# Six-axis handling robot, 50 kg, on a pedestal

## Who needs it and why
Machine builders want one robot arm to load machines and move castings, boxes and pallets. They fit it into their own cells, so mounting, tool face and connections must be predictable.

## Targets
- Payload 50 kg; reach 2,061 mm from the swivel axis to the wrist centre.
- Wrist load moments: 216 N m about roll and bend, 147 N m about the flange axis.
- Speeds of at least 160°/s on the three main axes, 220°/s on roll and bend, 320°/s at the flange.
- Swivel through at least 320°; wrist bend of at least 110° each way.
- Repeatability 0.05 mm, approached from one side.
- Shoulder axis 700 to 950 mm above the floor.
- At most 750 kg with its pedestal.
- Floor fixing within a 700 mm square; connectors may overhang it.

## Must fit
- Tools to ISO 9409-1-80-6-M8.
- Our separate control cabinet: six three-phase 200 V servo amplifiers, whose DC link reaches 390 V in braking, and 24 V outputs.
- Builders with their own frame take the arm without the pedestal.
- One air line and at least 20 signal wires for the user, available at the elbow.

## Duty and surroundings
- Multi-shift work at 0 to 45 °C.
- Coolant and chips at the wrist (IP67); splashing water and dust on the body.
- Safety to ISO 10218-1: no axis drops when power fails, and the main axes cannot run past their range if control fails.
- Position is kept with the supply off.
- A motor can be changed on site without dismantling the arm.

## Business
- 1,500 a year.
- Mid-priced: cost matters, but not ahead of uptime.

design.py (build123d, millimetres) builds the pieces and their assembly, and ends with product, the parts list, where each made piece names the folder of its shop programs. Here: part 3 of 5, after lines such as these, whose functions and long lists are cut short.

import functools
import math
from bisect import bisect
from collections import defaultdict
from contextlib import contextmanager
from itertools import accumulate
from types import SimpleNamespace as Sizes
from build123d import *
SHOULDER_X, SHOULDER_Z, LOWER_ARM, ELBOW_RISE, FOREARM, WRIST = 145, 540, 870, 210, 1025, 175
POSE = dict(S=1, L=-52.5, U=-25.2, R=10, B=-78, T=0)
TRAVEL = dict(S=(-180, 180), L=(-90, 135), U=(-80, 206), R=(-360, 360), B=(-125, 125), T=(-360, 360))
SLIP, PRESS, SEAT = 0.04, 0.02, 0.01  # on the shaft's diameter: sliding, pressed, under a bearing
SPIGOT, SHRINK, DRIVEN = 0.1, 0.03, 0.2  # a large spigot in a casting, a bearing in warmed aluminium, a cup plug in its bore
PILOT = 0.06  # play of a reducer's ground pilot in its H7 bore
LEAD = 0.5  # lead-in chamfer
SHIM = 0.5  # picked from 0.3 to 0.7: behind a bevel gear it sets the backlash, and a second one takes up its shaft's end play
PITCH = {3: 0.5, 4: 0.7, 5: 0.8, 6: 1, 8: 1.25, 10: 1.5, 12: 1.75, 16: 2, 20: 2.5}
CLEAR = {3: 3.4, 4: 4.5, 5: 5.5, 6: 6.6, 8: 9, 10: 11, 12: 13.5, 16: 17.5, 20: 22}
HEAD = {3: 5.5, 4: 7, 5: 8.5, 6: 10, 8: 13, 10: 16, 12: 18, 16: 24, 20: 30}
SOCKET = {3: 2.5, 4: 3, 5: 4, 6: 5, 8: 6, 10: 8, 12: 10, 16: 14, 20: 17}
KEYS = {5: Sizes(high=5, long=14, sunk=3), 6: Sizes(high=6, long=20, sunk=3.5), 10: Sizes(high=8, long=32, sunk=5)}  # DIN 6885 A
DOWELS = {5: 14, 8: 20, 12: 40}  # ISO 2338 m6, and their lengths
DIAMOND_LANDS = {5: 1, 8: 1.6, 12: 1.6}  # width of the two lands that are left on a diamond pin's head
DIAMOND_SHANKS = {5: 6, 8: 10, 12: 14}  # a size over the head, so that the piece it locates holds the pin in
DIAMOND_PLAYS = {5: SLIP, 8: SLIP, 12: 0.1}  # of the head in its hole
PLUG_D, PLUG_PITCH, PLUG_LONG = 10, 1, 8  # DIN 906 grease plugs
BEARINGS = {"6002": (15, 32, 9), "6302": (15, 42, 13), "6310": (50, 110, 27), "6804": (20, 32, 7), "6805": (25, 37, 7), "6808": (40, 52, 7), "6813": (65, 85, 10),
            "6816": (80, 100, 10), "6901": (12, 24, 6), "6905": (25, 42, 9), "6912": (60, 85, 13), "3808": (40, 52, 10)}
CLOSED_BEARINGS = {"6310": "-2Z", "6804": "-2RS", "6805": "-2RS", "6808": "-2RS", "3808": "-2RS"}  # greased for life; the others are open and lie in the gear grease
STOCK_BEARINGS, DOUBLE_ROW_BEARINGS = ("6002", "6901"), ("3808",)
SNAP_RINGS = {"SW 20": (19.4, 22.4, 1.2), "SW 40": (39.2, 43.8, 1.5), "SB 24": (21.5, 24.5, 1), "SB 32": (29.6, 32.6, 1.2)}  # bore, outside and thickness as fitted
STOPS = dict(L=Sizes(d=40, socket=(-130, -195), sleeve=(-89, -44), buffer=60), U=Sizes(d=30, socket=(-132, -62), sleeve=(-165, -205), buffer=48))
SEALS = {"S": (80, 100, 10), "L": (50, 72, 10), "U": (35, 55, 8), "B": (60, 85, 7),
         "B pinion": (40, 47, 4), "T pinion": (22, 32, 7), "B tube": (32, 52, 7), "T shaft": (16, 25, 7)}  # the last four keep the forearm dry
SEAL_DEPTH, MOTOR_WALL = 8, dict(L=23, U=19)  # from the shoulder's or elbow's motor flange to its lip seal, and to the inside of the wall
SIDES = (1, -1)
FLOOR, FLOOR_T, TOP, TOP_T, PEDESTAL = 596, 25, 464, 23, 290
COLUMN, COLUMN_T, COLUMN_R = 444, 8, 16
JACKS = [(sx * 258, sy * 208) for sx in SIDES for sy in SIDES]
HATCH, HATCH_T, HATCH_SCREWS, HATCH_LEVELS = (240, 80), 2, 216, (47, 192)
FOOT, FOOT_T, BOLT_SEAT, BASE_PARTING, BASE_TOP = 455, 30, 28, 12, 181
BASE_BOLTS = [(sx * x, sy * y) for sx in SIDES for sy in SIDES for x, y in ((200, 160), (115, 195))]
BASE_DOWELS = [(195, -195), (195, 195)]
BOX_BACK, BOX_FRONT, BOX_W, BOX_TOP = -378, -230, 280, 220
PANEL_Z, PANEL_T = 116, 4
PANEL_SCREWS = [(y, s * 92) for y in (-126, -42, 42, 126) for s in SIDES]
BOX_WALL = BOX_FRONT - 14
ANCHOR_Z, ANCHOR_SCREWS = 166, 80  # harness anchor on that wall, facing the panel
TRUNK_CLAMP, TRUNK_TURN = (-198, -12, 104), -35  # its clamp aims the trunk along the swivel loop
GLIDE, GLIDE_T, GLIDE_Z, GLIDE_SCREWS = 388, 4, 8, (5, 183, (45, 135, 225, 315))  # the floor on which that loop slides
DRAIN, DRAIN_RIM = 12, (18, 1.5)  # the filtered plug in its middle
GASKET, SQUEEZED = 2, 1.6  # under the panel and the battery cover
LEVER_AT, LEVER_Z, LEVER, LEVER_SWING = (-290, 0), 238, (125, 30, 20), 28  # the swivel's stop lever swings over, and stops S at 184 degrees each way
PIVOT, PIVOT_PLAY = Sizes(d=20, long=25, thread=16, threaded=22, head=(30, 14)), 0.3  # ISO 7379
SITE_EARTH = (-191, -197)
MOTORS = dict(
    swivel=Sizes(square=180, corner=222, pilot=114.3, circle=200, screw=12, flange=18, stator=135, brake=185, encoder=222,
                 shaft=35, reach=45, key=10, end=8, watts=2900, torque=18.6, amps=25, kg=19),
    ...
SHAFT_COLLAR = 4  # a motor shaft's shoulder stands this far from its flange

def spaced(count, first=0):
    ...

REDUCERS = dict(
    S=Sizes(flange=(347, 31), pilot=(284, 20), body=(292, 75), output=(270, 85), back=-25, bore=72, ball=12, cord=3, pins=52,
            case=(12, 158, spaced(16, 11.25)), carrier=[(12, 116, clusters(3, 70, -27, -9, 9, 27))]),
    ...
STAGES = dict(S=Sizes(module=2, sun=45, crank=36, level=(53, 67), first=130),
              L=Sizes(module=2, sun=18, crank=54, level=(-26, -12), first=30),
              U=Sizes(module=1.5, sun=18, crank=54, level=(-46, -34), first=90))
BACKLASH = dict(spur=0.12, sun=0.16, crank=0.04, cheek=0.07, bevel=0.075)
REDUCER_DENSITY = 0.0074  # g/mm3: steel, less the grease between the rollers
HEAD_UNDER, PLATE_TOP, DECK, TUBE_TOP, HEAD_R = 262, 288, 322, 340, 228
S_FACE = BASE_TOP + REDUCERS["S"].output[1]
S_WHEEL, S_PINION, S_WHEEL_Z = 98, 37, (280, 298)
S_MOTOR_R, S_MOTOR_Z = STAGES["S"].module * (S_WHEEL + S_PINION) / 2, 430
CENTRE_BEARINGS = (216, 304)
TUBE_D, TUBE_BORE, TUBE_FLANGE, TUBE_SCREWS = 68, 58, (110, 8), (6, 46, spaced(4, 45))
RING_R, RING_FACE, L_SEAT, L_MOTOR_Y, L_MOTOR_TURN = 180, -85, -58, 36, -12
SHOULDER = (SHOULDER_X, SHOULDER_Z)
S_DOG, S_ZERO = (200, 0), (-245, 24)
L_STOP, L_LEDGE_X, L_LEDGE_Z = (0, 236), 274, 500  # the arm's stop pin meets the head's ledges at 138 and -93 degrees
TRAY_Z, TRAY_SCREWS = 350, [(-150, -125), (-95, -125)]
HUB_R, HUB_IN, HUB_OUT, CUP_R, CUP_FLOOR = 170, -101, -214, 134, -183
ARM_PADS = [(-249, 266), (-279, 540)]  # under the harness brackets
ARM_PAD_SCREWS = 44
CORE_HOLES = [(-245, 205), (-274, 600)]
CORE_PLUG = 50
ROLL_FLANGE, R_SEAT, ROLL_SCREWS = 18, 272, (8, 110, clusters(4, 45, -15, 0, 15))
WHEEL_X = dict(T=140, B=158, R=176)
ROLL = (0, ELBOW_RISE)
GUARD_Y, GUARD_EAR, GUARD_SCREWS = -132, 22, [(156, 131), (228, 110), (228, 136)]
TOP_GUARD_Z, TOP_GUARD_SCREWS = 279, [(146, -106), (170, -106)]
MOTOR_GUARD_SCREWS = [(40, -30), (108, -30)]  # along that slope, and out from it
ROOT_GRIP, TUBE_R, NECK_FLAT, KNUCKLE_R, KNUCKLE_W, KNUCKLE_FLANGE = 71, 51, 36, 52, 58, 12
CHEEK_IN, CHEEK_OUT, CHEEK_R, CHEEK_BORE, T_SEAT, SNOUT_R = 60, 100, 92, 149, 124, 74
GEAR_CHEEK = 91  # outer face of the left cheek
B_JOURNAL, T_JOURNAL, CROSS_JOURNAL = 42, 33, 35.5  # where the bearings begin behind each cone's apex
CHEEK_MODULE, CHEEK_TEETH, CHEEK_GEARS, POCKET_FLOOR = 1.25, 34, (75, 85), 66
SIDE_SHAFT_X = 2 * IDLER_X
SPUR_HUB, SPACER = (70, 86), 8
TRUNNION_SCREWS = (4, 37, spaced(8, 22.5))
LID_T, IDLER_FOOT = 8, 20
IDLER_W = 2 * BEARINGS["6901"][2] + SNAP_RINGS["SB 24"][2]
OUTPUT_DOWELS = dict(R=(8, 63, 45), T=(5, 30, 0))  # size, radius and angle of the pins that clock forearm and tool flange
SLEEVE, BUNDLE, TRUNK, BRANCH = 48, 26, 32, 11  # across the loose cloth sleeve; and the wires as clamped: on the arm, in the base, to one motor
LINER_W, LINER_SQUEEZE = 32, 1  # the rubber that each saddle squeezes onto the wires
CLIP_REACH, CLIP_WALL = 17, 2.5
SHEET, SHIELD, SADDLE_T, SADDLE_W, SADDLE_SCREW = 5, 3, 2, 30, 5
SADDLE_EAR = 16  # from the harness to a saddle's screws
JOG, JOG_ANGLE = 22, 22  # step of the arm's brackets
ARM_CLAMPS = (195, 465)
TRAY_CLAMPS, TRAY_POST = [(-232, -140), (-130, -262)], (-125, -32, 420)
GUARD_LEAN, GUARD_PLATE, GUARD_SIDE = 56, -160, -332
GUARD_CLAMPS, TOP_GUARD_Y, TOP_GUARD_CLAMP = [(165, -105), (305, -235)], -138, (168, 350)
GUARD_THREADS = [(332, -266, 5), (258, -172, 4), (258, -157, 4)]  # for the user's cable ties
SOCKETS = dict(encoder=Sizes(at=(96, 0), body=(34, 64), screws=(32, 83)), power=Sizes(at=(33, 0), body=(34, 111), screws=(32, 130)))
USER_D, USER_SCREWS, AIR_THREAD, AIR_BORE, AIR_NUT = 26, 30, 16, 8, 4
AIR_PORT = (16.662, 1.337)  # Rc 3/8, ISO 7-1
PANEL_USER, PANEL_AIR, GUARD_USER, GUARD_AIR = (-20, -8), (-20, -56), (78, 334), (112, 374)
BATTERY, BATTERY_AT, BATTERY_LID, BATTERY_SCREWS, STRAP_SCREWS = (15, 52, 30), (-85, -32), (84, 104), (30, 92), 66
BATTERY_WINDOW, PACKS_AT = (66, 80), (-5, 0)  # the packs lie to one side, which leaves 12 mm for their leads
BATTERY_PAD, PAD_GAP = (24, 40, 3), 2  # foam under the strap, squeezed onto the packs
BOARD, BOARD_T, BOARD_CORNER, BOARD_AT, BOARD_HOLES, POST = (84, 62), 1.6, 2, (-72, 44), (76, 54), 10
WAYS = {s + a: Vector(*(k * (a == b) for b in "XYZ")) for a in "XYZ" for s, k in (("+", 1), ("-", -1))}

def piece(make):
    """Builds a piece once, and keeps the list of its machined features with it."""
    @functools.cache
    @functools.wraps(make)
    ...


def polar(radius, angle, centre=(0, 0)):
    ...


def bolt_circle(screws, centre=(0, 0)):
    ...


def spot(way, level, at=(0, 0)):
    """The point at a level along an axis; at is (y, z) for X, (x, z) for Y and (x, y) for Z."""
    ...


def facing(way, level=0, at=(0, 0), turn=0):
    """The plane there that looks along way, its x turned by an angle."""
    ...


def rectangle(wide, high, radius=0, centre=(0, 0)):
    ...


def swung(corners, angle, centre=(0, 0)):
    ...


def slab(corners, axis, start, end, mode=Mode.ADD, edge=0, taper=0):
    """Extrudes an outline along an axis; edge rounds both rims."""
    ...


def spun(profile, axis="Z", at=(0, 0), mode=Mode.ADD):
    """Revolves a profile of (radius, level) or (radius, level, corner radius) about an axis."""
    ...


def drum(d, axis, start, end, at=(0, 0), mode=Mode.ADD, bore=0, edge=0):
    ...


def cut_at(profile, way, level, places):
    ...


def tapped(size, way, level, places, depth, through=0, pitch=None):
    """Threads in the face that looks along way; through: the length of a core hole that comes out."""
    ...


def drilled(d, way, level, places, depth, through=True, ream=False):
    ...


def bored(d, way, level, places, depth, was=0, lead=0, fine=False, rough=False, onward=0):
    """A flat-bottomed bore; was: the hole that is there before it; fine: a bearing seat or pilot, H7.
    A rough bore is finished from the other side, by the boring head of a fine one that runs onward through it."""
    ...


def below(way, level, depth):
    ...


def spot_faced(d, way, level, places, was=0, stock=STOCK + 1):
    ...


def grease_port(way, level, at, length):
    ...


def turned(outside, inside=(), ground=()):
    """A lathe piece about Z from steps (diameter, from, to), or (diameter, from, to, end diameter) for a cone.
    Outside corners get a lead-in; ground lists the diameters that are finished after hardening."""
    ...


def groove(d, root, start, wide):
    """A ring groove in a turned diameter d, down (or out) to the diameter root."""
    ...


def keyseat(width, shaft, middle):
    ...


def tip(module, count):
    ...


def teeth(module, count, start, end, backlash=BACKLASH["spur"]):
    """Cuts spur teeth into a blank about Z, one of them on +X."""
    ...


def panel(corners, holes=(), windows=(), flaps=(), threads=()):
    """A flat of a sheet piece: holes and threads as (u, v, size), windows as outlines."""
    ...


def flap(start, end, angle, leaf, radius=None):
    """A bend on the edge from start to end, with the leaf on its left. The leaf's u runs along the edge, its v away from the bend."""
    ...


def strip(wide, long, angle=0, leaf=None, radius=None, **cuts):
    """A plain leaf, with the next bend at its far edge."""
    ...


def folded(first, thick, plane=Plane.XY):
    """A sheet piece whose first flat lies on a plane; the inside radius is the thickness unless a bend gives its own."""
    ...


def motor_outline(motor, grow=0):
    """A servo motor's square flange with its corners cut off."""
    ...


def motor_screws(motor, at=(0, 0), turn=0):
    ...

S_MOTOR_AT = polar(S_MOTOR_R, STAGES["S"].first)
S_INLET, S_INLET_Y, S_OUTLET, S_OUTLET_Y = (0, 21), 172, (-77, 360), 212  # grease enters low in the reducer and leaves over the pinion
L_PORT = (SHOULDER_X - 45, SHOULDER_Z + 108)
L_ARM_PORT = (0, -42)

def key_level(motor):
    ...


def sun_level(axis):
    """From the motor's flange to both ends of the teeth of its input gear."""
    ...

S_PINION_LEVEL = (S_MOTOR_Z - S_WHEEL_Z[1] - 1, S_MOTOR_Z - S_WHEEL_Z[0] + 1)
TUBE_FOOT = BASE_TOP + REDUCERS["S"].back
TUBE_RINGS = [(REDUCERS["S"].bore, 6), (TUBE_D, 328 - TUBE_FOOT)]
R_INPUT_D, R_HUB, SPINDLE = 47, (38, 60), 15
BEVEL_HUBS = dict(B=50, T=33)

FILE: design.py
@piece
def make_idler_gear():
    """A snap ring between its two bearings keeps it from creeping off them."""
    _, ring, thick = SNAP_RINGS["SB 24"]
    with BuildPart() as gear:
        turned([(tip(CHEEK_MODULE, CHEEK_TEETH), 0, IDLER_W)], [(24 - SEAT, 0, IDLER_W)], (24 - SEAT,))
        groove(24, ring, (IDLER_W - thick - 0.1) / 2, thick + 0.1)
        teeth(CHEEK_MODULE, CHEEK_TEETH, 0, IDLER_W, BACKLASH["cheek"])
    return gear.part


IDLER_Y = CHEEK_GEARS[0] - 1


@piece
def make_idler_pin():
    lid = GEAR_CHEEK - IDLER_Y
    with BuildPart() as pin:
        turned([(12 - SEAT, -3, IDLER_W), (15, IDLER_W, IDLER_W + 1), (26, IDLER_W + 1, lid), (IDLER_FOOT + 3 * PRESS, lid, lid + LID_T)])
        groove(12, 11.5, -1.1, 1.1)  # DIN 471
    return pin.part


@piece
def make_gear_spacer():
    with BuildPart() as spacer:
        turned([(20, 0, SPACER)], [(SPINDLE + 0.5, 0, SPACER)])
    return spacer.part


@piece
def make_trunnion():
    """Carries the fork's left cheek on the forearm, and the cross shaft inside it; z = 0 is the wrist centre."""
    rib, end = CROSS_JOURNAL + BEARINGS["6302"][2], POCKET_FLOOR + 4
    with BuildPart() as sleeve:
        turned([(60 - SEAT, CROSS_JOURNAL, POCKET_FLOOR), (86, POCKET_FLOOR, end)], [(42, CROSS_JOURNAL, rib), (36, rib, rib + SPACER), (42, rib + SPACER, end)])
        drilled(CLEAR[4], "+Z", end, bolt_circle(TRUNNION_SCREWS), 4)
    return sleeve.part


# ================================================================ sheet metal
def pair(at, angle, apart, size):
    return [(*polar(apart / 2, a, at), size) for a in (angle, angle + 180)]


def saddle_threads(at, angle):
    return pair(at, angle, SLEEVE + 2 * SADDLE_EAR, SADDLE_SCREW)


@piece
def make_saddle():
    """Clamps the harness, which runs along X."""
    foot, ear = SLEEVE / 2 + 2 * SADDLE_T, 20
    hole, leg = SADDLE_EAR - 2 * SADDLE_T, SLEEVE / 2 - 2 * SADDLE_T
    far = strip(SADDLE_W, leg, 90, strip(SADDLE_W, ear, holes=[(SADDLE_W / 2, hole, CLEAR[SADDLE_SCREW])]))
    with BuildPart() as saddle:
        folded(panel([(0, -ear, 3), (SADDLE_W, -ear, 3), (SADDLE_W, 0), (0, 0)], holes=[(SADDLE_W / 2, -hole, CLEAR[SADDLE_SCREW])],
                     flaps=[flap((0, 0), (SADDLE_W, 0), 90, strip(SADDLE_W, leg, -180, far, SLEEVE / 2))]), SADDLE_T, Plane((-SADDLE_W / 2, -foot, 0)))
    return saddle.part


@piece
def make_liner(bundle):
    """Slit, and opened over the wires; drawn free, a little higher than its saddle. The cloth sleeve is tied to its ends."""
    with BuildPart() as liner:
        with BuildSketch() as section:
            Rectangle(SLEEVE, SLEEVE / 2 + LINER_SQUEEZE, align=(Align.CENTER, Align.MIN))
            with Locations((0, SLEEVE / 2 + LINER_SQUEEZE)):
                Circle(SLEEVE / 2)
            with Locations((0, SLEEVE / 2)):
                Circle(bundle / 2, mode=Mode.SUBTRACT)
            Rectangle(1, SLEEVE / 2, align=(Align.CENTER, Align.MIN), mode=Mode.SUBTRACT)
        extrude(section.sketch, LINER_W / 2, both=True)
    return liner.part


JOG_RISE = 3 * SHEET * (1 - math.cos(math.radians(JOG_ANGLE))) + JOG * math.sin(math.radians(JOG_ANGLE))
JOG_RUN = 3 * SHEET * math.sin(math.radians(JOG_ANGLE)) + JOG * math.cos(math.radians(JOG_ANGLE))


@piece
def make_arm_bracket(upper):
    wide, foot = 170, 15
    clamp = ARM_PADS[upper][1] - ARM_CLAMPS[upper] - foot - JOG_RUN
    lower_leaf = strip(wide, 76 if upper else 126, threads=saddle_threads((wide / 2, clamp), 0))
    wings = [flap((wide / 2, -foot), (-wide / 2, -foot), JOG_ANGLE, strip(wide, JOG, -JOG_ANGLE, lower_leaf))]
    if upper:
        wings.append(flap((-wide / 2, foot), (wide / 2, foot), JOG_ANGLE, strip(wide, JOG, -JOG_ANGLE, strip(wide, 38))))
    with BuildPart() as bracket:
        folded(panel(rectangle(wide, 2 * foot), holes=pair((0, 0), 0, 2 * ARM_PAD_SCREWS, CLEAR[8]), flaps=wings), SHEET)
    return bracket.part

@piece
def make_harness_tray():
    x, y, z = TRAY_POST
    edge = y - SHEET
    shield = panel([(0, 0), (90, 0), (92, 28, 8), (58, 54, 20), (26, 82, 8), (0, 82, 8), (-24, 22, 8), (0, 12)], holes=[(12, 68, 6), (0, 30, 6), (40, 22, 6), (72, 22, 6)])
    post = strip(50, z - TRAY_Z + 42, threads=saddle_threads((25, z - TRAY_Z - 2 * SHEET), 90))
    with BuildPart() as tray:
        folded(panel([(-85, -316), (-78, -104, 8), (x + 25, -96, 4), (x + 25, edge), (x - 25, edge), (x - 25, -96, 4), (-284, -118, 8), (-284, -164, 8), (-175, -200, 20), (-175, -316)],
                     holes=[(*at, CLEAR[8]) for at in TRAY_SCREWS], threads=saddle_threads(TRAY_CLAMPS[0], 0) + saddle_threads(TRAY_CLAMPS[1], 90),
                     flaps=[flap((-85, -316), (-175, -316), 90, shield), flap((x - 25, edge), (x + 25, edge), 90, post)]), SHEET)
    return tray.part


@piece
def make_harness_guard():
    """Its x runs up the plate, away from the elbow axis."""
    low, high, inner_low, inner_high = 136, 300, 239, 308
    side, inner = GUARD_SIDE + SHEET, GUARD_Y - 2 * SHEET

    def on_foot(points):
        return swung(points, -GUARD_LEAN, (-inner_low, -GUARD_PLATE - SHEET))
    clamp = (high - GUARD_CLAMPS[0][0], GUARD_CLAMPS[0][1] - GUARD_PLATE - SHEET)
    cheek = panel([(0, 0), (high - low, 0), (high - low, 100, 10), (116, 100, 12), (68, 52, 20), (0, 52, 10)], threads=saddle_threads(clamp, 90))
    foot = panel([(0, 0), (inner_high - inner_low, 0), (inner_high - inner_low, 14, 6),
                  *on_foot([(210, 170, 8), (210, 145, 4), (142, 145, 6), (142, 119, 6), (210, 119, 4), (210, 100, 8), (240, 100, 8)]), (0, 4)],
                 holes=on_foot([(*at, CLEAR[8]) for at in GUARD_SCREWS]))
    with BuildPart() as guard:
        folded(panel([(low, side), (high, side), (high, side + 7), (346, -296, 30), (358, -215, 30), (350, -188, 10), (inner_high, -178, 14), (inner_high, inner),
                      (inner_low, inner), (232, -288, 22), (low, -292, 6)], threads=[*saddle_threads(GUARD_CLAMPS[1], 0), *GUARD_THREADS],
                     flaps=[flap((high, side), (low, side), 90, cheek), flap((inner_low, inner), (inner_high, inner), 90, foot)]), SHEET, Plane.XY.offset(-SHEET))
    return guard.part


def socket_threads(at, size):
    return [(u, v, 4) for u, v, _ in rectangle(*size, 0, at)]


@piece
def make_top_guard():
    back, front, edge = 136, 179, TOP_GUARD_Y + SHEET

    def on_leaf(points):
        return [(front - x, z - TOP_GUARD_Z - 2 * SHEET, *rest) for x, z, *rest in points]
    leaf = panel([(0, 0), (front - back, 0), *on_leaf([(back, 302, 8), (52, 302, 8), (52, 358, 10), (106, 402, 10), (234, 396, 14), (278, 358, 8), (256, 334, 8), (front, 316, 14)])],
                 holes=on_leaf([(*GUARD_USER, USER_D + 1), (*GUARD_AIR, AIR_THREAD + 0.5)]),
                 threads=on_leaf([*saddle_threads(TOP_GUARD_CLAMP, 90), *socket_threads(GUARD_USER, (USER_SCREWS,) * 2)]))
    with BuildPart() as guard:
        folded(panel([(back, edge), (front, edge), (front, -94, 6), (back, -94, 6)], holes=[(*at, CLEAR[6]) for at in TOP_GUARD_SCREWS],
                     flaps=[flap((front, edge), (back, edge), 90, leaf)]), SHEET)
    return guard.part


@piece
def make_motor_guard():
    long, wide, notch = 134, 62, 6
    shield = panel([(0, 0), (long, 0), (long, wide), (0, wide)], holes=[(long / 2, 20, 7)],
                   flaps=[flap((0, notch), (0, wide), 50, strip(wide - notch, 46)), flap((long, wide), (long, notch), 25, strip(wide - notch, 38))])
    with BuildPart() as guard:
        folded(panel([(4, -4), (4, -18), (24, -42, 8), (4 + long, -42, 8), (4 + long, -4)], holes=[(*at, CLEAR[6]) for at in MOTOR_GUARD_SCREWS],
                     flaps=[flap((4, -4), (4 + long, -4), 90, shield)]), SHIELD)
    return guard.part


@piece
def make_harness_anchor():
    wide, drop, reach = 104, ANCHOR_Z - TRUNK_CLAMP[2] - 2 * SHEET, TRUNK_CLAMP[0] - BOX_WALL - SHEET
    shelf = strip(wide, reach + LINER_W + 2, threads=saddle_threads((wide / 2, reach), -TRUNK_TURN))
    with BuildPart() as anchor:
        folded(panel([(-wide / 2, -12, 6), (wide / 2, -12, 6), (wide / 2, drop), (-wide / 2, drop)], holes=pair((0, 0), 0, ANCHOR_SCREWS, CLEAR[6]),
                     flaps=[flap((-wide / 2, drop), (wide / 2, drop), -90, shelf)]), SHEET)
    return anchor.part


@piece
def make_connector_panel():
    with BuildPart() as plate:
        folded(panel(rectangle(BOX_W - 4, 204, 6), holes=[(*PANEL_USER, USER_D + 1), (*PANEL_AIR, AIR_THREAD + 0.5), *((*at, CLEAR[6]) for at in PANEL_SCREWS)],
                     windows=[rectangle(*BATTERY_WINDOW, 4, BATTERY_AT), *(rectangle(s.body[0] + 1, s.body[1] + 1, 2, s.at) for s in SOCKETS.values())],
                     threads=[*(t for s in SOCKETS.values() for t in socket_threads(s.at, s.screws)), *socket_threads(PANEL_USER, (USER_SCREWS,) * 2),
                              *socket_threads(BATTERY_AT, BATTERY_SCREWS), *rectangle(*BOARD_HOLES, 3, BOARD_AT)]), PANEL_T)
    return plate.part


@piece
def make_battery_cover():
    with BuildPart() as cover:
        folded(panel(rectangle(*BATTERY_LID, 5), holes=rectangle(*BATTERY_SCREWS, CLEAR[4]), threads=pair(PACKS_AT, 90, STRAP_SCREWS, 4)), PANEL_T)
    return cover.part


@piece
def make_panel_gasket():
    with BuildPart() as gasket:
        folded(panel(rectangle(BOX_W - 8, 204, 6), holes=[(*at, CLEAR[6]) for at in PANEL_SCREWS], windows=[rectangle(BOX_W - 42, 166, 6)]), GASKET)
    return gasket.part


@piece
def make_battery_gasket():
    with BuildPart() as gasket:
        folded(panel(rectangle(*BATTERY_LID, 5), holes=rectangle(*BATTERY_SCREWS, CLEAR[4]), windows=[rectangle(*BATTERY_WINDOW, 4)]), GASKET)
    return gasket.part


@piece
def make_battery_strap():
    thick, wide, ear = 1, BATTERY_PAD[0], 13
    span, foot = 3 * BATTERY[0], 1.5 * BATTERY[0] + 2 * thick
    hole, leg = STRAP_SCREWS / 2 - foot, BATTERY[2] + PAD_GAP - 3 * thick
    far = strip(wide, span - 2 * thick, -90, strip(wide, leg, 90, strip(wide, ear, holes=[(wide / 2, hole, CLEAR[4])])))
    with BuildPart() as strap:
        folded(panel([(0, -ear, 3), (wide, -ear, 3), (wide, 0), (0, 0)], holes=[(wide / 2, -hole, CLEAR[4])],
                     flaps=[flap((0, 0), (wide, 0), 90, strip(wide, leg, -90, far))]), thick, Plane((-wide / 2, -foot, 0)))
    return strap.part


@piece
def make_encoder_board():
    with BuildPart() as board:
        slab(rectangle(*BOARD, BOARD_CORNER), "Z", 0, BOARD_T)
        with GridLocations(*BOARD_HOLES, 2, 2):
            Hole(1.6)
    return board.part


# ================================================================ bought: motors (z = 0 at the flange, the shaft toward +z)
def rotor_d(motor):
    return round(0.5 * motor.square)


def power_socket(motor):
    return motor.square / 2 + 16, 0, -(motor.stator + motor.brake) / 2


def encoder_socket(motor):
    return 58, 0, -(motor.brake + motor.encoder) / 2


@piece
def make_motor_frame(name):
    motor = MOTORS[name]
    with BuildPart() as frame:
        slab(motor_outline(motor), "Z", -motor.stator, 0)
        drum(motor.pilot - SLIP, "Z", 0, 3)
        with BuildSketch(Plane.XY.offset(-motor.flange)):
            with PolarLocations(motor.circle / 2 + 10, 4, 45):
                RectangleRounded(HEAD[motor.screw] + 24, HEAD[motor.screw] + 6, HEAD[motor.screw] / 2)
        extrude(amount=-motor.stator, mode=Mode.SUBTRACT)
        drum(2 * motor.corner, "Z", -motor.stator, -motor.flange, mode=Mode.SUBTRACT, bore=motor.circle)
        drum(motor.square - 18, "Z", -motor.stator, -motor.flange, mode=Mode.SUBTRACT)
        drum(motor.shaft + 6.1, "Z", -motor.flange, 3, mode=Mode.SUBTRACT)
        drilled(CLEAR[motor.screw], "+Z", 0, motor_screws(motor), motor.flange)
    return frame.part


@piece
def make_motor_stator(name):
    motor = MOTORS[name]
    with BuildPart() as stator:
        drum(motor.square - 18, "Z", 18 - motor.stator, -motor.flange - 18, bore=rotor_d(motor) + 1.5)
        drum(motor.square - 26, "Z", 4 - motor.stator, -motor.flange - 4, bore=rotor_d(motor) + 8, edge=4)
    return stator.part


@piece
def make_motor_rotor(name):
    motor = MOTORS[name]
    with BuildPart() as rotor:
        drum(motor.shaft - SEAT, "Z", 0, motor.reach)
        drum(motor.shaft + 6, "Z", -motor.brake - 8, SHAFT_COLLAR)
        drum(motor.shaft + 14, "Z", 0.1 - motor.stator, -motor.flange - 0.1)
        drum(rotor_d(motor), "Z", 18 - motor.stator, -motor.flange - 18)  # magnets
        drum(rotor_d(motor) + 16, "Z", -motor.stator - 18, -motor.stator - 12)  # brake disc
        drum(56, "Z", -motor.brake - 10, -motor.brake - 8)  # code disc
        keyseat(motor.key, motor.shaft, key_level(motor))
        tapped(motor.end, "+Z", motor.reach, [(0, 0)], 2 * motor.end + 4)
    return rotor.part


@piece
def make_motor_brake(name):
    motor = MOTORS[name]
    x, _, z = power_socket(motor)
    with BuildPart() as brake:
        slab(motor_outline(motor), "Z", -motor.brake, -motor.stator)
        with BuildSketch(*(Plane.XY.offset(level) for level in range(4 - motor.brake, -motor.stator - 5, 7))):  # cooling ribs
            Circle(motor.corner)
            Circle(motor.square / 2 + 3, mode=Mode.SUBTRACT)
        extrude(amount=3, mode=Mode.SUBTRACT)
        with BuildSketch(Plane.XY.offset(-motor.stator)):
            with PolarLocations(motor.circle / 2 + 10, 4, 45):
                RectangleRounded(HEAD[motor.screw] + 22, HEAD[motor.screw] + 2, HEAD[motor.screw] / 2)
        extrude(amount=-motor.brake, mode=Mode.SUBTRACT)
        drum(2 * motor.corner, "Z", -motor.brake, -motor.stator, mode=Mode.SUBTRACT, bore=motor.circle)
        drum(26, "X", x - 18, x, (0, z))
        drum(motor.shaft + 6.1, "Z", -motor.brake, -motor.stator, mode=Mode.SUBTRACT)
        drum(rotor_d(motor) + 18, "Z", -motor.stator - 18.2, -motor.stator - 11.8, mode=Mode.SUBTRACT)
    return brake.part


@piece
def make_motor_encoder(name):
    motor = MOTORS[name]
    x, _, z = encoder_socket(motor)
    with BuildPart() as encoder:
        drum(88, "Z", -motor.brake, -motor.encoder, edge=6)
        drum(16, "X", 38, x, (0, z))
        drum(60, "Z", -motor.brake, -motor.brake - 11, mode=Mode.SUBTRACT)
    return encoder.part


# ================================================================ bought: cycloidal reducers (z = 0 at the case's mounting face)
def ring_groove(d, level, cord):
    drum(d + 1, "Z", level - 0.67 * cord, level + 0.67 * cord, mode=Mode.SUBTRACT, bore=d - 1.6 * cord)


def main_bearing_levels(reducer):
    return max(reducer.back, 0) + 3, reducer.body[1] - reducer.ball - 3


def crank_places(axis):
    stage = STAGES[axis]
    return [(polar(stage.module * (stage.sun + stage.crank) / 2, a), a) for a in spaced(3, stage.first)]


FACE_RINGS = dict(S=254, L=120, U=76, R=100, B=62, T=40)  # bores of the O-rings on the output faces; all but S's lie inside the screws


@piece
def make_reducer_case(axis):
    reducer = REDUCERS[axis]
    with BuildPart() as case:
        spun([(0, -reducer.pilot[1]), ((reducer.pilot[0] - PILOT) / 2, -reducer.pilot[1]), ((reducer.pilot[0] - PILOT) / 2, 0), (reducer.flange[0] / 2, 0),
              (reducer.flange[0] / 2, reducer.flange[1], 1), (reducer.body[0] / 2, reducer.flange[1]), (reducer.body[0] / 2, reducer.body[1], 2), (0, reducer.body[1])])
        drum(reducer.output[0] + 1, "Z", reducer.back - 1, reducer.body[1], mode=Mode.SUBTRACT)
        if reducer.back - 1 > -reducer.pilot[1]:
            drum(reducer.pilot[0] - 22 if axis in STAGES else reducer.bore, "Z", -reducer.pilot[1], reducer.back - 1, mode=Mode.SUBTRACT)
        for level in main_bearing_levels(reducer):
            drum(reducer.output[0] + reducer.ball, "Z", level, level + reducer.ball, mode=Mode.SUBTRACT)
        ring_groove(reducer.pilot[0], -reducer.pilot[1] / 2, reducer.cord)
        drilled(CLEAR[reducer.case[0]], "-Z", 0, bolt_circle(reducer.case), reducer.flange[1])
        if axis == "S":
            spot_faced(14, "+Y", S_INLET_Y, [S_INLET])
            grease_port("+Y", S_INLET_Y, S_INLET, 38)
    return case.part


@piece
def make_main_bearing(axis):
    reducer = REDUCERS[axis]
    with BuildPart() as bearing:
        spun(rectangle(reducer.ball, reducer.ball, 1, (reducer.output[0] / 2, reducer.ball / 2)))
    return bearing.part


@piece
def make_reducer_carrier(axis):
    reducer = REDUCERS[axis]
    d, top = reducer.output
    with BuildPart() as carrier:
        drum(d - SPIGOT, "Z", reducer.back, top, edge=0.5)
        drum(reducer.bore - 0.9 * (axis not in STAGES), "Z", reducer.back, top, mode=Mode.SUBTRACT)
        for level in main_bearing_levels(reducer):
            drum(d + 1, "Z", level - 0.03, level + reducer.ball + 0.03, mode=Mode.SUBTRACT, bore=d - reducer.ball - 0.06)
        if axis in FACE_RINGS:
            drum(FACE_RINGS[axis] + 2.34 * reducer.cord, "Z", top - 0.8 * reducer.cord, top, mode=Mode.SUBTRACT, bore=FACE_RINGS[axis] - 0.34 * reducer.cord)
        if axis in STAGES:
            places = [at for at, _ in crank_places(axis)]
            low, high = (-1, top) if axis == "S" else (reducer.back, 47)
            cut_at([(0, low), (10.04, low), (10.04, 13.9), (16, 13.9), (16, 36.1), (10.04, 36.1), (10.04, high), (0, high)], "+Z", 0, places)
        else:
            drum(reducer.bore + 12, "Z", 11.9, 28.1, mode=Mode.SUBTRACT)
        if axis == "S":
            seat = CENTRE_BEARINGS[0] - BASE_TOP
            bored(80, "+Z", top, places, top - STAGES["S"].level[0] + 1)
            spun([(0, seat - 2), (46.5, seat - 2), (46.5, seat), (50, seat), (50, seat + 10), (51, seat + 11), (51, top), (0, top)], mode=Mode.SUBTRACT)
            drilled(CLEAR[12], "+Z", top, bolt_circle(reducer.carrier[0]), top - reducer.back)
            tapped(6, "-Z", reducer.back, bolt_circle(TUBE_SCREWS), 14)
        else:
            for screws in reducer.carrier:
                tapped(screws[0], "+Z", top, bolt_circle(screws), 1.5 * screws[0] + 4, 1.5 * screws[0] + 4)
        if axis == "R":
            bored(SEALS["B tube"][1], "+Z", top, [(0, 0)], SEALS["B tube"][2], lead=LEAD)
        if axis == "L":
            drilled(8, "+Z", top, [L_ARM_PORT], top - reducer.back)
        if axis in OUTPUT_DOWELS:
            d, *at = OUTPUT_DOWELS[axis]
            drilled(d, "+Z", top, [polar(*at)], DOWELS[d] / 2, through=False, ream=True)
    return carrier.part


@piece
def make_reducer_crank(axis):
    stage = STAGES[axis]
    with BuildPart() as crank:
        drum(tip(stage.module, stage.crank), "Z", *stage.level)
        teeth(stage.module, stage.crank, *stage.level, BACKLASH["crank"])
        drum(20, "Z", min(stage.level[0], 0), max(stage.level[1], 46))
        for s, level in ((1, 14), (-1, 26)):
            drum(28, "Z", level, level + 10, (s * 1.5, 0))
    return crank.part


# the wrist reducers' input shafts: diameter, from and to
INPUTS = dict(R=(R_INPUT_D, *(WHEEL_X["R"] + level + 1 - R_SEAT for level in R_HUB)), B=(SPINDLE, 30 - KNUCKLE_W, BEVEL_HUBS["B"] + SHIM - KNUCKLE_W),
              T=(SPINDLE, SIDE_SHAFT_X + 16 - T_SEAT, SIDE_SHAFT_X + BEVEL_HUBS["T"] + SHIM - T_SEAT))


@piece
def make_reducer_input(axis):
    """The roll wheel slides onto its key and is held in its stack. The bevel wheels are pressed on, against an anvil in the carrier's bore."""
    reducer, (d, start, end) = REDUCERS[axis], INPUTS[axis]
    with BuildPart() as shaft:
        drum(d + PRESS if axis in BEVEL_HUBS else d - SEAT, "Z", start, end)
        drum(reducer.bore - 1, "Z", end, reducer.output[1] - (10 if axis == "R" else 6))
        for s, level in ((1, 12), (-1, 21)):
            drum(reducer.bore + 8, "Z", level, level + 7, (s, 0))
        if axis == "R":
            drum(36, "Z", start, reducer.output[1], mode=Mode.SUBTRACT)
        keyseat(5, d, (start + end) / 2)
    return shaft.part


# ================================================================ bought: small parts
def hex_socket(flats, level, depth):
    with BuildSketch(Plane.XY.offset(level)) as socket:
        RegularPolygon(flats / 2, 6, major_radius=False)
    extrude(socket.sketch, -depth, mode=Mode.SUBTRACT)


def hexagon(flats, start, end):
    with BuildSketch(Plane.XY.offset(start)) as shape:
        RegularPolygon(flats / 2, 6, major_radius=False)
    extrude(shape.sketch, end - start)


@piece
def make_screw(size, long):
    head = HEAD[size] / 2
    with BuildPart() as screw:
        spun([(0, -long), (size / 2 - 0.4, -long), (size / 2, 0.4 - long), (size / 2, 0), (head, 0), (head, 0.9 * size), (head - 0.1 * size, size), (0, size)])
        hex_socket(SOCKET[size], size, 0.55 * size)
    return screw.part


@piece
def make_button_screw(size, long):
    head = [(0.5, 0), (0.95, 0), (0.95, 0.1), (0.76, 0.36, 0.6), (0.38, 0.55), (0, 0.55)]
    with BuildPart() as screw:
        spun([(0, -long), (size / 2, -long), *(tuple(size * v for v in corner) for corner in head)])
        hex_socket(SOCKET[size - 1], 0.55 * size, 0.32 * size)
    return screw.part


@piece
def make_set_screw():
    with BuildPart() as screw:
        spun([(0, -16), (0.75, -16), (3, -13.75), (3, 0), (0, 0)])
        hex_socket(3, 0, 3.5)
    return screw.part


@piece
def make_pivot_screw():
    with BuildPart() as screw:
        drum(PIVOT.head[0], "Z", 0, PIVOT.head[1], edge=1)
        drum(PIVOT.d - SLIP, "Z", -PIVOT.long, 0)
        drum(PIVOT.thread, "Z", -PIVOT.long, -PIVOT.long - PIVOT.threaded, edge=0.5)
        hex_socket(10, PIVOT.head[1], 8)
    return screw.part


@piece
def make_cable_clip():
    """Its screw stands at the origin, and the leads run along X."""
    eye = (CLIP_REACH, BRANCH / 2 + CLIP_WALL)
    with BuildPart() as clip:
        slab([(-6, -6, 5), (6, -6, 5), (6, CLIP_REACH), (-6, CLIP_REACH)], "Z", 0, 2)
        drum(BRANCH + 2 * CLIP_WALL - 0.2, "X", -7, 7, eye, bore=BRANCH)
        drilled(CLEAR[5], "+Z", 2, [(0, 0)], 2)
    return clip.part


@piece
def make_tube_grommet():
    with BuildPart() as grommet:
        spun([(TRUNK / 2, -24, 3), (TUBE_BORE / 2 + 0.3, -24, 2), (TUBE_BORE / 2 + 0.3, 0), (36, 0), (36, 4, 2), (TRUNK / 2, 4, 3)])
    return grommet.part


@piece
def make_jack_nut():
    with BuildPart() as nut:
        hexagon(24, 0, 14.8)
        spun([(8, 0), (12, 0), (14, 1.5), (14, 13.3), (12, 14.8), (8, 14.8)], mode=Mode.INTERSECT)
    return nut.part


@piece
def make_ring(bore, outside, thick):
    with BuildPart() as ring:
        drum(outside, "Z", 0, thick, bore=bore)
    return ring.part


@piece
def make_shim(bore, outside):
    with BuildPart() as ring:
        drum(outside - 0.2, "Z", 0, SHIM, bore=bore + 0.1)
    return ring.part


@piece
def make_dowel(d):
    long = DOWELS[d]
    with BuildPart() as pin:
        spun([(0, 0), (d / 2 - 0.2, 0), (d / 2, 0.8), (d / 2, long - 0.8), (d / 2 - 0.2, long), (0, long)])
    return pin.part


@piece
def make_diamond_pin(d):
    """Its shank is ground to p6, and is tight in an H7 hole. Its head bears along y only, and takes up 0.1 of error each way along x (0.3 under the base)."""
    long, land = DOWELS[d], DIAMOND_LANDS[d]
    shank, head = (DIAMOND_SHANKS[d] + PRESS) / 2, (d - DIAMOND_PLAYS[d]) / 2
    with BuildPart() as pin:
        spun([(0, 0), (shank - 0.2, 0), (shank, 0.8), (shank, long / 2), (head, long / 2), (head, long - 3 * LEAD), (head - LEAD, long), (0, long)])
        for s in SIDES:
            slab([(s * land / 2, d / 2), (s * 0.4 * d, 0), (s * land / 2, -d / 2), (s * d, -d / 2), (s * d, d / 2)], "Z", long / 2, long, Mode.SUBTRACT)
    return pin.part


@piece
def make_retaining_ring(bore, outside, thick, gap):
    with BuildPart() as ring:
        drum(outside, "Z", 0, thick, bore=bore)
        slab(rectangle(outside, gap, 0, (outside / 2, 0)), "Z", 0, thick, Mode.SUBTRACT)
    return ring.part


@piece
def make_bearing(number, outer):
    bore, outside, wide = BEARINGS[number]
    split = bore + 0.32 * (outside - bore)
    with BuildPart() as ring:
        race, seat = (split / 2 + 0.2, outside / 2) if outer else (split / 2, bore / 2)
        spun([(race, 0), (seat, 0, 0.5), (seat, wide, 0.5), (race, wide)])
        if number not in STOCK_BEARINGS:
            play = SLIP * outer
            drum(split + 0.24 * (outside - bore) + 2 * play, "Z", wide / 3 - play, 2 * wide / 3 + play, mode=Mode.SUBTRACT if outer else Mode.ADD, bore=split - 1)
    return ring.part


@piece
def make_lip_seal(axis):
    """Its open side, toward +z, faces the grease."""
    bore, outside, wide = SEALS[axis]
    lip, rim, wall = bore / 2, outside / 2, min(2, (outside - bore) / 7)
    with BuildPart() as seal:
        spun([(lip + wall / 2, 0), (rim, 0), (rim, wide), (rim - wall, wide), (rim - wall, wall), (lip + 1.5 * wall, wall),
              (lip + 1.25 * wall, wide - wall / 2), (lip, wide - wall / 2), (lip, wide - 1.5 * wall)])
    return seal.part


@piece
def make_o_ring(bore, cord):
    with BuildPart() as ring:
        Torus((bore + cord) / 2, cord / 2)
    return ring.part


@piece
def make_key(width):
    """x = 0 is the shaft's surface."""
    key = KEYS[width]
    with BuildPart() as bar:
        with BuildSketch(Plane.YZ.offset(-key.sunk)):
            SlotOverall(key.long, width, rotation=90)
        extrude(amount=key.high)
    return bar.part


@piece
def make_grease_plug():
    with BuildPart() as plug:
        drum(PLUG_D, "Z", 1 - PLUG_LONG, 1)
        hex_socket(5, 1, 4)
    return plug.part


@piece
def make_drain_plug():
    """Driven into the glide sheet from below and flush with its top, so that the harness slides over it; z = 0 is the sheet's underside."""
    with BuildPart() as plug:
        drum(DRAIN_RIM[0], "Z", -DRAIN_RIM[1], 0)
        drum(DRAIN + DRIVEN, "Z", 0, GLIDE_T)
    return plug.part


@piece
def make_cup_plug(d, deep):
    r, wall = (d + DRIVEN) / 2, 1.5
    with BuildPart() as plug:
        spun([(0, 0), (r, 0, 1), (r, deep), (r - wall, deep), (r - wall, wall), (0, wall)])
    return plug.part


@piece
def make_base_socket(name):
    """z = 0 is the panel's outer face."""
    socket = SOCKETS[name]
    with BuildPart() as housing:
        slab(rectangle(socket.screws[0] + 11, socket.screws[1] + 10, 4), "Z", 0, 4)
        slab(rectangle(socket.body[0] + 8, socket.body[1] + 8, 5), "Z", 4, 28)
        slab(rectangle(*socket.body, 3), "Z", 14, 28, Mode.SUBTRACT)
        slab(rectangle(*socket.body, 3), "Z", -16, 0)
        drilled(CLEAR[4], "+Z", 4, [c[:2] for c in rectangle(*socket.screws)], 4)
    return housing.part


@piece
def make_user_socket():
    with BuildPart() as socket:
        slab(rectangle(USER_SCREWS + 9, USER_SCREWS + 9, 4), "Z", 0, 4)
        drum(USER_D + 6, "Z", 4, 20, bore=USER_D)
        drum(USER_D, "Z", -12, 0)
        drilled(CLEAR[4], "+Z", 4, [c[:2] for c in rectangle(USER_SCREWS, USER_SCREWS)], 4)
    return socket.part


@piece
def make_air_union():
    with BuildPart() as union:
        hexagon(22, 0, 16)
        drum(AIR_THREAD, "Z", -14, 0)
        drum(AIR_BORE, "Z", -14, 16, mode=Mode.SUBTRACT)
        drum(AIR_PORT[0], "Z", 5, 16, mode=Mode.SUBTRACT)
    return union.part


@piece
def make_union_nut():
    with BuildPart() as nut:
        hexagon(22, 0, AIR_NUT)
        drum(AIR_THREAD, "Z", 0, AIR_NUT, mode=Mode.SUBTRACT)
    return nut.part


@piece
def make_board_post():
    with BuildPart() as post:
        hexagon(5.5, 0, POST)
        drum(3, "Z", -PANEL_T, 0)
        tapped(3, "+Z", POST, [(0, 0)], 7, 7)
    return post.part


@piece
def make_battery_pad():
    with BuildPart() as pad:
        Box(*BATTERY_PAD, align=(Align.CENTER, Align.CENTER, Align.MAX))
    return pad.part


@piece
def make_battery_pack():
    with BuildPart() as pack:
        slab(rectangle(BATTERY[0], BATTERY[2], 5, (0, BATTERY[2] / 2)), "Y", -BATTERY[1] / 2, BATTERY[1] / 2)
    return pack.part


GROUND = Rot(Z=-90)
BASE = GROUND * Pos(Z=PEDESTAL)
TURRET = BASE * Rot(Z=POSE["S"])
ARM = TURRET * Pos(SHOULDER_X, 0, SHOULDER_Z) * Rot(Y=POSE["L"])
CASING = ARM * Pos(Z=LOWER_ARM) * Rot(Y=-POSE["U"])
GUARD = CASING * Rot(Y=-GUARD_LEAN)
FORE = CASING * Pos(FOREARM, 0, ELBOW_RISE) * Rot(X=POSE["R"])
FORK = FORE * Rot(Y=-POSE["B"])
TOOL = FORK * Rot(X=POSE["T"])
PANEL = BASE * facing("+X", BOX_BACK - SQUEEZED - PANEL_T, (0, PANEL_Z)).location

BLUE, BLACK, STEEL, ZINC = "#0f58a8 paint", "#1c1c1e paint", "steel", "zinc steel"
WASHER_8, END_WASHER = "hardened washer ISO 7092 8.4x15x1.6, 300 HV", "washer DIN 440 5.5x20x2"
PLACES, BODIES, PIECES = defaultdict(list), defaultdict(list), {}
JOINS, JOINTS, COUPLES, ORDER = [], [], [], [[]]
HOLDS, MOTOR_PARTS, STAGE_RATIO = {}, {}, {}


def on(frame, way, level=0, at=(0, 0), turn=0):
    return frame * facing(way, level, at, turn).location


def point(place, *offset):
    return [round(v, 4) for v in (place * Pos(*offset) if offset else place).position]


def heading(place, way="+Z"):
    return [round(v, 7) for v in (place * Pos(WAYS[way])).position - place.position]


def copy(name, body, place):
    PLACES[name].append(place)
    BODIES[body].append(f"{name}-{len(PLACES[name])}")
    return BODIES[body][-1]


def put(copies, place, way="+Z", travel=300, side=None):
    """Brings copies in along a way; where there is little room, they reach that way from a side."""
    if side:
        ORDER[-1].append({"put": copies, "path": [[travel * v for v in heading(place, way)], [400 * v for v in heading(place, side)]]})
    else:
        ORDER[-1].append({"put": copies, "from": heading(place, way), "travel": travel})


def fit(name, body, place, way="+Z", travel=300, press=None, side=None):
    """One copy in one step; it comes from its own way, and may be pressed into another."""
    new = copy(name, body, place)
    put([new], place, way, travel, side)
    if press:
        JOINS.append([new, press, "press"])
    return new


@contextmanager
def group(name, place, way="+Z", travel=400, side=None):
    ORDER.append([])
    yield
    steps = ORDER.pop()
    ORDER[-1].append({"group": name, "steps": steps})
    put(["@" + name], place, way, travel, side)


def buy(name, sold_as, **facts):
    PIECES[name] = {"bought": sold_as, **facts}
    return name


def screws(size, long, body, frame, way, level, places, finish="blackened steel", side=None):
    """Class 12.9 (8.8 where zinc-plated), tightened to torque with a sealing thread locker.
    In aluminium: M6 to 10 N m, M8 to 25 and M12 to 84, and the joints that carry a link have two diameters of thread."""
    name = buy(f"Screw M{size}x{long}" + " painted" * (finish == BLUE), f"ISO4762 M{size}x{long}", finish=finish)
    put([copy(name, body, on(frame, way, level, at[:2])) for at in places], frame, way, long + 10, side)


def button_screws(size, long, body, frame, way, level, places, finish=ZINC):
    name = buy(f"Button screw M{size}x{long}", f"ISO7380 M{size}x{long}", finish=finish)
    put([copy(name, body, on(frame, way, level, at[:2])) for at in places], frame, way, long + 10)


def washers(name, sold_as, body, frame, way, level, places, finish=ZINC):
    put([copy(buy(name, sold_as, material="steel C45", finish=finish), body, on(frame, way, level, at[:2])) for at in places], frame, way, 10)


def o_ring(bore, cord, body, place):
    """Stretched or laid into its groove, where it is squeezed by a fifth; "opened" is the nearest word."""
    name = buy(f"O-ring {bore}x{cord}", f"ORING {bore}x{cord}", material="rubber NBR")
    ORDER[-1].append({"put": [copy(name, body, place)], "in_place": "opened"})


def key(width, shaft_d, body, place, level, shaft):
    """Tight in its P9 keyseat; both are drawn at the nominal width."""
    size = KEYS[width]
    name = buy(f"Key {width}", f"parallel key DIN 6885 A {width}x{size.high}x{size.long}", material="steel C45", finish=STEEL)
    fit(name, body, place * Pos(shaft_d / 2, 0, level), "+X", size.sunk + 3, shaft, "-Z" if level < 0 else "+Z")


def bearing(number, inner_body, outer_body, place, way, shaft=None, housing=None):
    """One ring is pressed, on the shaft or into the housing that is named; the other slides into its seat."""
    kind = "double-row angular contact" if number in DOUBLE_ROW_BEARINGS else "deep-groove"
    sold_as = f"BEARING {number}" if number in STOCK_BEARINGS else "{} ball bearing {}{} C3 {}x{}x{}".format(
        kind, number, CLOSED_BEARINGS.get(number, ""), *BEARINGS[number]) + ", greased for life" * (number in CLOSED_BEARINGS)
    inner, outer = (copy(buy(f"Bearing {number} {ring}", sold_as, material="bearing steel 100Cr6", finish=STEEL), body, place)
                    for ring, body in (("inner", inner_body), ("outer", outer_body)))
    put([inner, outer], place, way, 150)
    JOINS.append([inner, shaft, "press"] if shaft else [outer, housing, "press"])


def snap_ring(size, body, place, way="+Z"):
    fit(buy(f"Snap ring {size}", f"snap ring {size}", material="spring steel", finish="blackened steel", flexible=True), body, place, way, 60)


def shim(bore, outside, body, place, way="+Z"):
    fit(buy(f"Shim {bore}", f"shim ring {bore}x{outside}x{SHIM}", material="spring steel", finish=STEEL), body, place, way, 150)


def dowel(d, body, place, housing):
    """Half its length stands over the place; m6 in H7, drawn nominal."""
    fit(buy(f"Dowel {d}x{DOWELS[d]}", f"ISO2338 {d}x{DOWELS[d]}"), body, place * Pos(Z=-DOWELS[d] / 2), travel=40, press=housing)


def diamond_pin(d, body, place, housing):
    """Clocks a piece that a spigot or a dowel centres; the place's x lies on the line to that centre."""
    name = buy(f"Diamond pin {d}x{DOWELS[d]}", f"stepped diamond locating pin {d}x{DOWELS[d]}, shank {DIAMOND_SHANKS[d]} p6, hardened and ground",
               material="bearing steel 100Cr6", finish=STEEL)
    fit(name, body, place * Pos(Z=-DOWELS[d] / 2), travel=40, press=housing)


def lip_seal(axis, body, place, way, housing):
    """Drawn as fitted: free, its rubber rim is 0.3 larger and its lip 1.5 smaller."""
    rubber = "FKM" if axis in STAGES else "NBR"  # the input gears rub at up to 14 m/s
    name = buy(f"Lip seal {axis}", "radial shaft seal DIN 3760 A {}x{}x{} {}".format(*SEALS[axis], rubber), material=f"rubber {rubber}", finish="black rubber")
    fit(name, body, place, way, 150, press=housing)


def grease_plug(body, place):
    fit(buy("Grease plug", "screw plug DIN 906 M10x1", material="steel C45", finish=BLUE,
            threads=[{"male": True, "d": PLUG_D, "pitch": PLUG_PITCH, "from": [0, 0, 1], "to": [0, 0, 1 - PLUG_LONG]}]), body, place, travel=30)


def hinge(name, carrier, moves, place, way="+Z", **more):
    JOINTS.append({"name": name, "type": "hinge", "on": carrier, "moves": moves, "at": point(place), "axis": heading(place, way), **more})
    if name in TRAVEL:
        JOINTS[-1]["range"] = [end - POSE[name] for end in TRAVEL[name]]


def geared(body, carrier, place, way, drive, ratio, between, **kind):
    """A shaft that turns on its carrier, and follows another joint."""
    hinge(body, carrier, body, place, way)
    COUPLES.append({"follows": body, "drive": drive, "ratio": ratio, "between": between, **kind})
    STAGE_RATIO[body] = ratio * STAGE_RATIO.get(drive, 1)


def meshed(toward, turn, count, mate_count):
    """How far a gear is turned that lies toward an angle from another, which is turned by turn."""
    return toward + 180 + (180 - (turn - toward) * count) / mate_count


def tapped_holes(part):
    return [{"male": False, "d": f.tap, "pitch": f.pitch, "from": list(spot(f.way, f.level, at)), "to": list(spot(f.way, below(f.way, f.level, f.thread), at))}
            for f in part.features if f.kind == "hole" and f.tap for at in f.places]

def servo(axis, size, body, place, rotor_place):
    """A motor with brake and encoder, and the key in its shaft."""
    motor = MOTORS[size]
    sold_as = f"AC servo motor 200 V {motor.watts} W {motor.torque} N m {motor.amps} A to 4500 rpm, flange {motor.square}, with shaft seal, 24 V holding brake and absolute encoder"
    parts = {}
    for part, share, finish in (("frame", 0.2, BLACK), ("stator", 0.38, "copper"), ("rotor", 0.22, STEEL), ("brake", 0.17, BLACK), ("encoder", 0.03, BLACK)):
        name = buy(f"{size.title()} motor {part}", sold_as, finish=finish, grams=round(1000 * share * motor.kg),
                   material="aluminium A380" if part in ("frame", "encoder") else "steel C45")
        parts[part] = copy(name, *((f"{axis} rotor", rotor_place) if part == "rotor" else (body, place)))
    PIECES[f"{size.title()} motor rotor"]["threads"] = [{"male": False, "d": motor.end, "pitch": PITCH[motor.end], "from": [0, 0, motor.reach],
                                                        "to": [0, 0, motor.reach - 2 * motor.end - 4]}]
    put(list(parts.values()), place)
    key(motor.key, motor.shaft, f"{axis} rotor", rotor_place, key_level(motor), parts["rotor"])
    MOTOR_PARTS[axis] = Sizes(motor=motor, place=place, **parts)


def reducer_unit(axis, fixed, moving, place, output_place, input_turn=0):
    """A reducer with its O-rings; a wrist reducer also gets its shim and key."""
    reducer = REDUCERS[axis]
    sold_as = f"cycloidal reducer {reducer.flange[0]} mm, {reducer.pins} pins, sealed, with main bearings" + ", hollow" * (axis in "SR")

    def part(name, shape, finish=STEEL):
        return buy(f"{axis} reducer {name}", sold_as, material="bearing steel 100Cr6", finish=finish, grams=round(shape.volume * REDUCER_DENSITY),
                   threads=tapped_holes(shape))
    parts = [copy(part("case", make_reducer_case(axis), BLUE), fixed, place), copy(part("carrier", make_reducer_carrier(axis), BLUE), moving, output_place),
             *(copy(part("bearing", make_main_bearing(axis)), fixed, place * Pos(Z=level)) for level in main_bearing_levels(reducer))]
    if axis == "S":  # the centre gear's lower bearing, a 6816, is counted with the reducer that it sits in
        parts += [copy(part(f"{ring} ring", make_bearing("6816", ring == "outer")), body, output_place * Pos(Z=CENTRE_BEARINGS[0] - BASE_TOP))
                  for ring, body in (("inner", "S centre gear"), ("outer", moving))]
    way, middle = "-Z" if axis in "LU" else "+Z", place * Pos(Z=reducer.body[1] / 2)
    if axis == "U":  # here the case turns, and the carrier stands on the lower arm
        hinge(axis, moving, fixed, middle)
    else:
        hinge(axis, fixed, moving, middle, way)
    if axis in STAGES:
        for k, (at, a) in enumerate(crank_places(axis), 1):
            crank = output_place * Pos(*at) * Rot(Z=meshed(a, a, STAGES[axis].sun, STAGES[axis].crank))
            parts.append(copy(part("crank", make_reducer_crank(axis)), f"{axis} crank {k}", crank))
            geared(f"{axis} crank {k}", moving, crank * Pos(Z=25), way, axis, -reducer.pins, [parts[-1], parts[axis != "U"]], unit=True)
    else:
        parts.append(copy(part("input", make_reducer_input(axis)), f"{axis} input", place * Rot(Z=input_turn)))
        geared(f"{axis} input", fixed, place, way, axis, 1 - reducer.pins, [parts[-1], parts[1]], unit=True)
    put(parts, place)
    o_ring(round(reducer.pilot[0] - 1.7 * reducer.cord), reducer.cord, fixed, place * Pos(Z=-reducer.pilot[1] / 2))
    if axis in FACE_RINGS:
        o_ring(FACE_RINGS[axis], reducer.cord, moving, output_place * Pos(Z=reducer.output[1] - 0.4 * reducer.cord))
    if axis in INPUTS:
        d, start, end = INPUTS[axis]
        if axis in BEVEL_HUBS:
            shim(SPINDLE, 20, f"{axis} input", place * Pos(Z=end - SHIM), "-Z")
        key(5, d, f"{axis} input", place * Rot(Z=input_turn), (start + end) / 2, parts[-1])


def coaxial_motor(axis, size, body, frame, level, at, turn, output_frame):
    """The shoulder's or elbow's motor, whose input gear is the sun of the reducer's first stage."""
    motor, stage = MOTORS[size], STAGES[axis]
    place, rotor = on(frame, "-Y", level, at, turn), on(output_frame, "-Y", level, turn=stage.first)
    with group(f"{size} motor", place, "-Z"):
        servo(axis, size, body, place, rotor)
        gear = fit(f"{size.title()} input gear", f"{axis} rotor", rotor)
        screws(motor.end, 50, f"{axis} rotor", rotor, "+Z", sun_level(axis)[1], [(0, 0)])
    screws(motor.screw, {12: 40, 8: 30}[motor.screw], body, place, "-Z", -motor.flange, motor_screws(motor))
    return rotor, gear


def stop_pin(axis, pin, buffer, body, frame, way, at, casting):
    stop = STOPS[axis]
    pressed = fit(pin, body, on(frame, way, stop.socket[1], at), press=casting)
    fit(buffer, body, on(frame, way, stop.sleeve[0], at), press=pressed)


def saddle(name, body, place, liner="Harness liner", side=None):
    rubber = copy(liner, body, on(place, "+X"))
    put([rubber], place, travel=25 if side else 60, side=side)
    fit("Harness saddle", body, place, travel=25 if side else 60, side=side)
    ears = saddle_threads((0, 0), 90)
    washers("Lock washer 5", "ribbed lock washer 5.3x9x1", body, place, "+Z", SADDLE_T, ears)
    screws(SADDLE_SCREW, 8, body, place, "+Z", SADDLE_T + 1, ears, ZINC)
    HOLDS[name] = {"by": rubber, "at": point(place, 0, 0, SLEEVE / 2), "along": heading(place, "+X")}


# ================================================================ order of assembly
# Faces of a grease room that have no O-ring (the wrist motors' flanges, seal rings, cartridge, trunnion and gear lid) get liquid gasket, which is not drawn
def weld_pedestal():
    floor = fit("Floor plate", "base", GROUND)
    front, back = (fit(name, "base", GROUND * Pos(Z=FLOOR_T)) for name in ("Column front", "Column back"))
    top = fit("Top plate", "base", GROUND * Pos(Z=PEDESTAL - TOP_T))
    JOINS.extend([a, b, "weld"] for a, b in ((front, floor), (back, floor), (back, front), (top, front), (top, back)))  # MAG
    for way, level in (("-Y", HATCH_LEVELS[0]), ("+X", HATCH_LEVELS[0]), ("+X", HATCH_LEVELS[1])):
        place = on(GROUND, way, below(way, 0, -COLUMN / 2), (0, FLOOR_T + level))
        fit("Pedestal cover", "base", place)
        button_screws(5, 10, "base", place, "+Z", HATCH_T, pair((0, 0), 0, HATCH_SCREWS, 5))
    put([copy(buy("Jack nut", "ISO4032 M16", finish=ZINC), "base", on(GROUND, "+Z", FLOOR_T, at)) for at in JACKS], GROUND)
    screws(16, 70, "base", GROUND, "+Z", 70, JACKS, ZINC)
    dowel(12, "base", on(BASE, "+Z", 0, BASE_DOWELS[0]), top)
    diamond_pin(12, "base", on(BASE, "+Z", 0, BASE_DOWELS[1], 90), top)


def build_swivel():
    reducer, stage, motor = REDUCERS["S"], STAGES["S"], MOTORS["swivel"]
    centre = on(TURRET, "+Z", CENTRE_BEARINGS[0], turn=stage.first)
    with group("swivel", BASE):
        fit("Base", "base", BASE)
        with group("swivel reducer", BASE):
            reducer_unit("S", "base", "head", BASE * Pos(Z=BASE_TOP), TURRET * Pos(Z=BASE_TOP))
        screws(12, 50, "base", BASE, "+Z", BASE_TOP + reducer.flange[1], bolt_circle(reducer.case), BLUE)
        with group("centre gear", centre):
            wheel = fit("Centre gear", "S centre gear", centre)
            bearing("6816", "S centre gear", "head", TURRET * Pos(Z=CENTRE_BEARINGS[1]), "+Z", wheel)
        geared("S centre gear", "head", centre, "+Z", "S crank 1", -stage.crank / stage.sun, [wheel, "S reducer crank-1"])
        for at in bolt_circle(reducer.carrier[0]):
            o_ring(15, 2, "head", on(TURRET, "+Z", S_FACE + 0.8, at))
        lever = on(BASE, "+Z", LEVER_Z, LEVER_AT)
        fit("Stop lever", "stop lever", lever)
        fit(buy("Pivot screw", "shoulder screw ISO 7379 20x25 M16", material="alloy steel 42CrMo4", finish=ZINC,
                threads=[{"male": True, "d": PIVOT.thread, "pitch": PITCH[PIVOT.thread], "from": [0, 0, -PIVOT.long], "to": [0, 0, -PIVOT.long - PIVOT.threaded]}]),
            "base", lever * Pos(Z=LEVER[2] + PIVOT_PLAY))
        hinge("stop lever", "base", "stop lever", lever * Pos(Z=LEVER[2] / 2), range=[-LEVER_SWING, LEVER_SWING])
        with group("head", TURRET):
            head = fit("Turning head", "head", TURRET)
            fit(buy("Swivel dog", "ISO4762 M20x25", finish=BLUE), "head", on(TURRET, "-Z", HEAD_UNDER, S_DOG))
        washers("Washer 12", "hardened washer 13x24x2.5, 300 HV", "head", TURRET, "-Z", TUBE_FOOT, bolt_circle(reducer.carrier[0]))
        screws(12, 140, "head", TURRET, "-Z", TUBE_FOOT - 2.5, bolt_circle(reducer.carrier[0]))
        with group("cable tube", TURRET, "-Z"):
            fit("Cable tube", "head", TURRET * Pos(Z=TUBE_FOOT))
            for d, level in TUBE_RINGS:
                o_ring(d - 3, 2, "head", TURRET * Pos(Z=TUBE_FOOT + level + 1.3))
        screws(6, 20, "head", TURRET, "-Z", TUBE_FOOT - TUBE_FLANGE[1], bolt_circle(TUBE_SCREWS))
        sheet = fit("Glide sheet", "base", BASE * Pos(Z=GLIDE_Z - GLIDE_T), "-Z")
        button_screws(5, 10, "base", BASE, "-Z", GLIDE_Z - GLIDE_T, bolt_circle(GLIDE_SCREWS))
        fit(buy("Drain plug", f"drain plug for a {DRAIN} mm hole, rim {DRAIN_RIM[0]}, brass with sintered bronze filter 0.04 mm", material="brass C360", finish="brass"),
            "base", BASE * Pos(Z=GLIDE_Z - GLIDE_T), "-Z", 60, press=sheet)
    for side in ("+Y", "-Y"):
        bolts = [(x, y) for x, y in BASE_BOLTS if y * WAYS[side].Y > 0]
        put([copy(buy("Washer M20", "ISO7089 M20", finish=ZINC), "base", on(BASE, "+Z", BOLT_SEAT, at)) for at in bolts], BASE, "+Z", 10, side)
        screws(20, 55, "base", BASE, "+Z", BOLT_SEAT + 3, bolts, ZINC, side)
    place = on(TURRET, "-Z", S_MOTOR_Z, S_MOTOR_AT, stage.first + 90)
    rotor = on(TURRET, "-Z", S_MOTOR_Z, S_MOTOR_AT, meshed(stage.first, stage.first, S_WHEEL, S_PINION))
    lip_seal("S", "head", rotor * Pos(Z=37), "-Z", head)
    with group("swivel motor", TURRET):
        servo("S", "swivel", "head", place, rotor)
        with group("swivel pinion", rotor):
            pinion = fit("Swivel pinion", "S rotor", rotor)
            bearing("6310", "S rotor", "head", rotor * Pos(Z=8), "-Z", pinion)
        screws(8, 100, "S rotor", rotor, "+Z", S_PINION_LEVEL[0], [(0, 0)])
    geared("S rotor", "head", rotor, "-Z", "S centre gear", -S_WHEEL / S_PINION, [pinion, wheel])
    screws(12, 40, "head", place, "-Z", -motor.flange, motor_screws(motor))
    washers("Washer 8", WASHER_8, "base", BASE, "+Z", BOLT_SEAT, [SITE_EARTH])
    screws(8, 16, "base", BASE, "+Z", BOLT_SEAT + 1.6, [SITE_EARTH], ZINC)  # for the site's earth lead
    grease_plug("base", on(BASE * Pos(Z=BASE_TOP), "+Y", S_INLET_Y, S_INLET))
    grease_plug("head", on(TURRET, "+Y", S_OUTLET_Y, S_OUTLET))


def build_shoulder():
    reducer, stage = REDUCERS["L"], STAGES["L"]
    ring = fit("Shoulder seal ring", "head", on(TURRET, "-Y", L_MOTOR_Y, SHOULDER), press="Turning head-1")
    with group("shoulder reducer", TURRET, "-Y"):
        reducer_unit("L", "head", "lower arm", on(TURRET, "-Y", L_SEAT, SHOULDER), on(ARM, "-Y", L_SEAT))
    screws(12, 50, "head", TURRET, "-Y", L_SEAT - reducer.flange[1], bolt_circle(reducer.case, SHOULDER), BLUE)
    lip_seal("L", "head", on(TURRET, "-Y", L_MOTOR_Y - SEAL_DEPTH, SHOULDER), "-Z", ring)
    rotor, gear = coaxial_motor("L", "shoulder", "head", TURRET, L_MOTOR_Y, SHOULDER, L_MOTOR_TURN - 90, ARM)
    geared("L rotor", "head", rotor, "-Z", "L", 1 + reducer.pins * stage.crank / stage.sun, [gear, "L reducer crank-1"], planet=True)
    with group("lower arm", ARM, "-Y"):
        arm = fit("Lower arm", "lower arm", ARM)
        stop_pin("L", "Stop pin", "Stop buffer", "lower arm", ARM, "+Y", L_STOP, arm)
    for circle in reducer.carrier:
        screws(circle[0], 45, "lower arm", ARM, "-Y", CUP_FLOOR + circle[0] + 1, bolt_circle(circle), BLUE)
    for y, z in CORE_HOLES:
        fit(buy("Core plug", f"cup plug DIN 443 {CORE_PLUG}", material="steel DC01", finish=BLUE), "lower arm", on(ARM, "-Y", y + 8, (0, z)), press=arm)
    grease_plug("head", on(TURRET, "+Y", L_MOTOR_Y, L_PORT))
    grease_plug("lower arm", on(ARM, "-Y", CUP_FLOOR, L_ARM_PORT))


def wrist_wheel(axis):
    return on(CASING, "+X", WHEEL_X[axis], ROLL, POSE["R"])
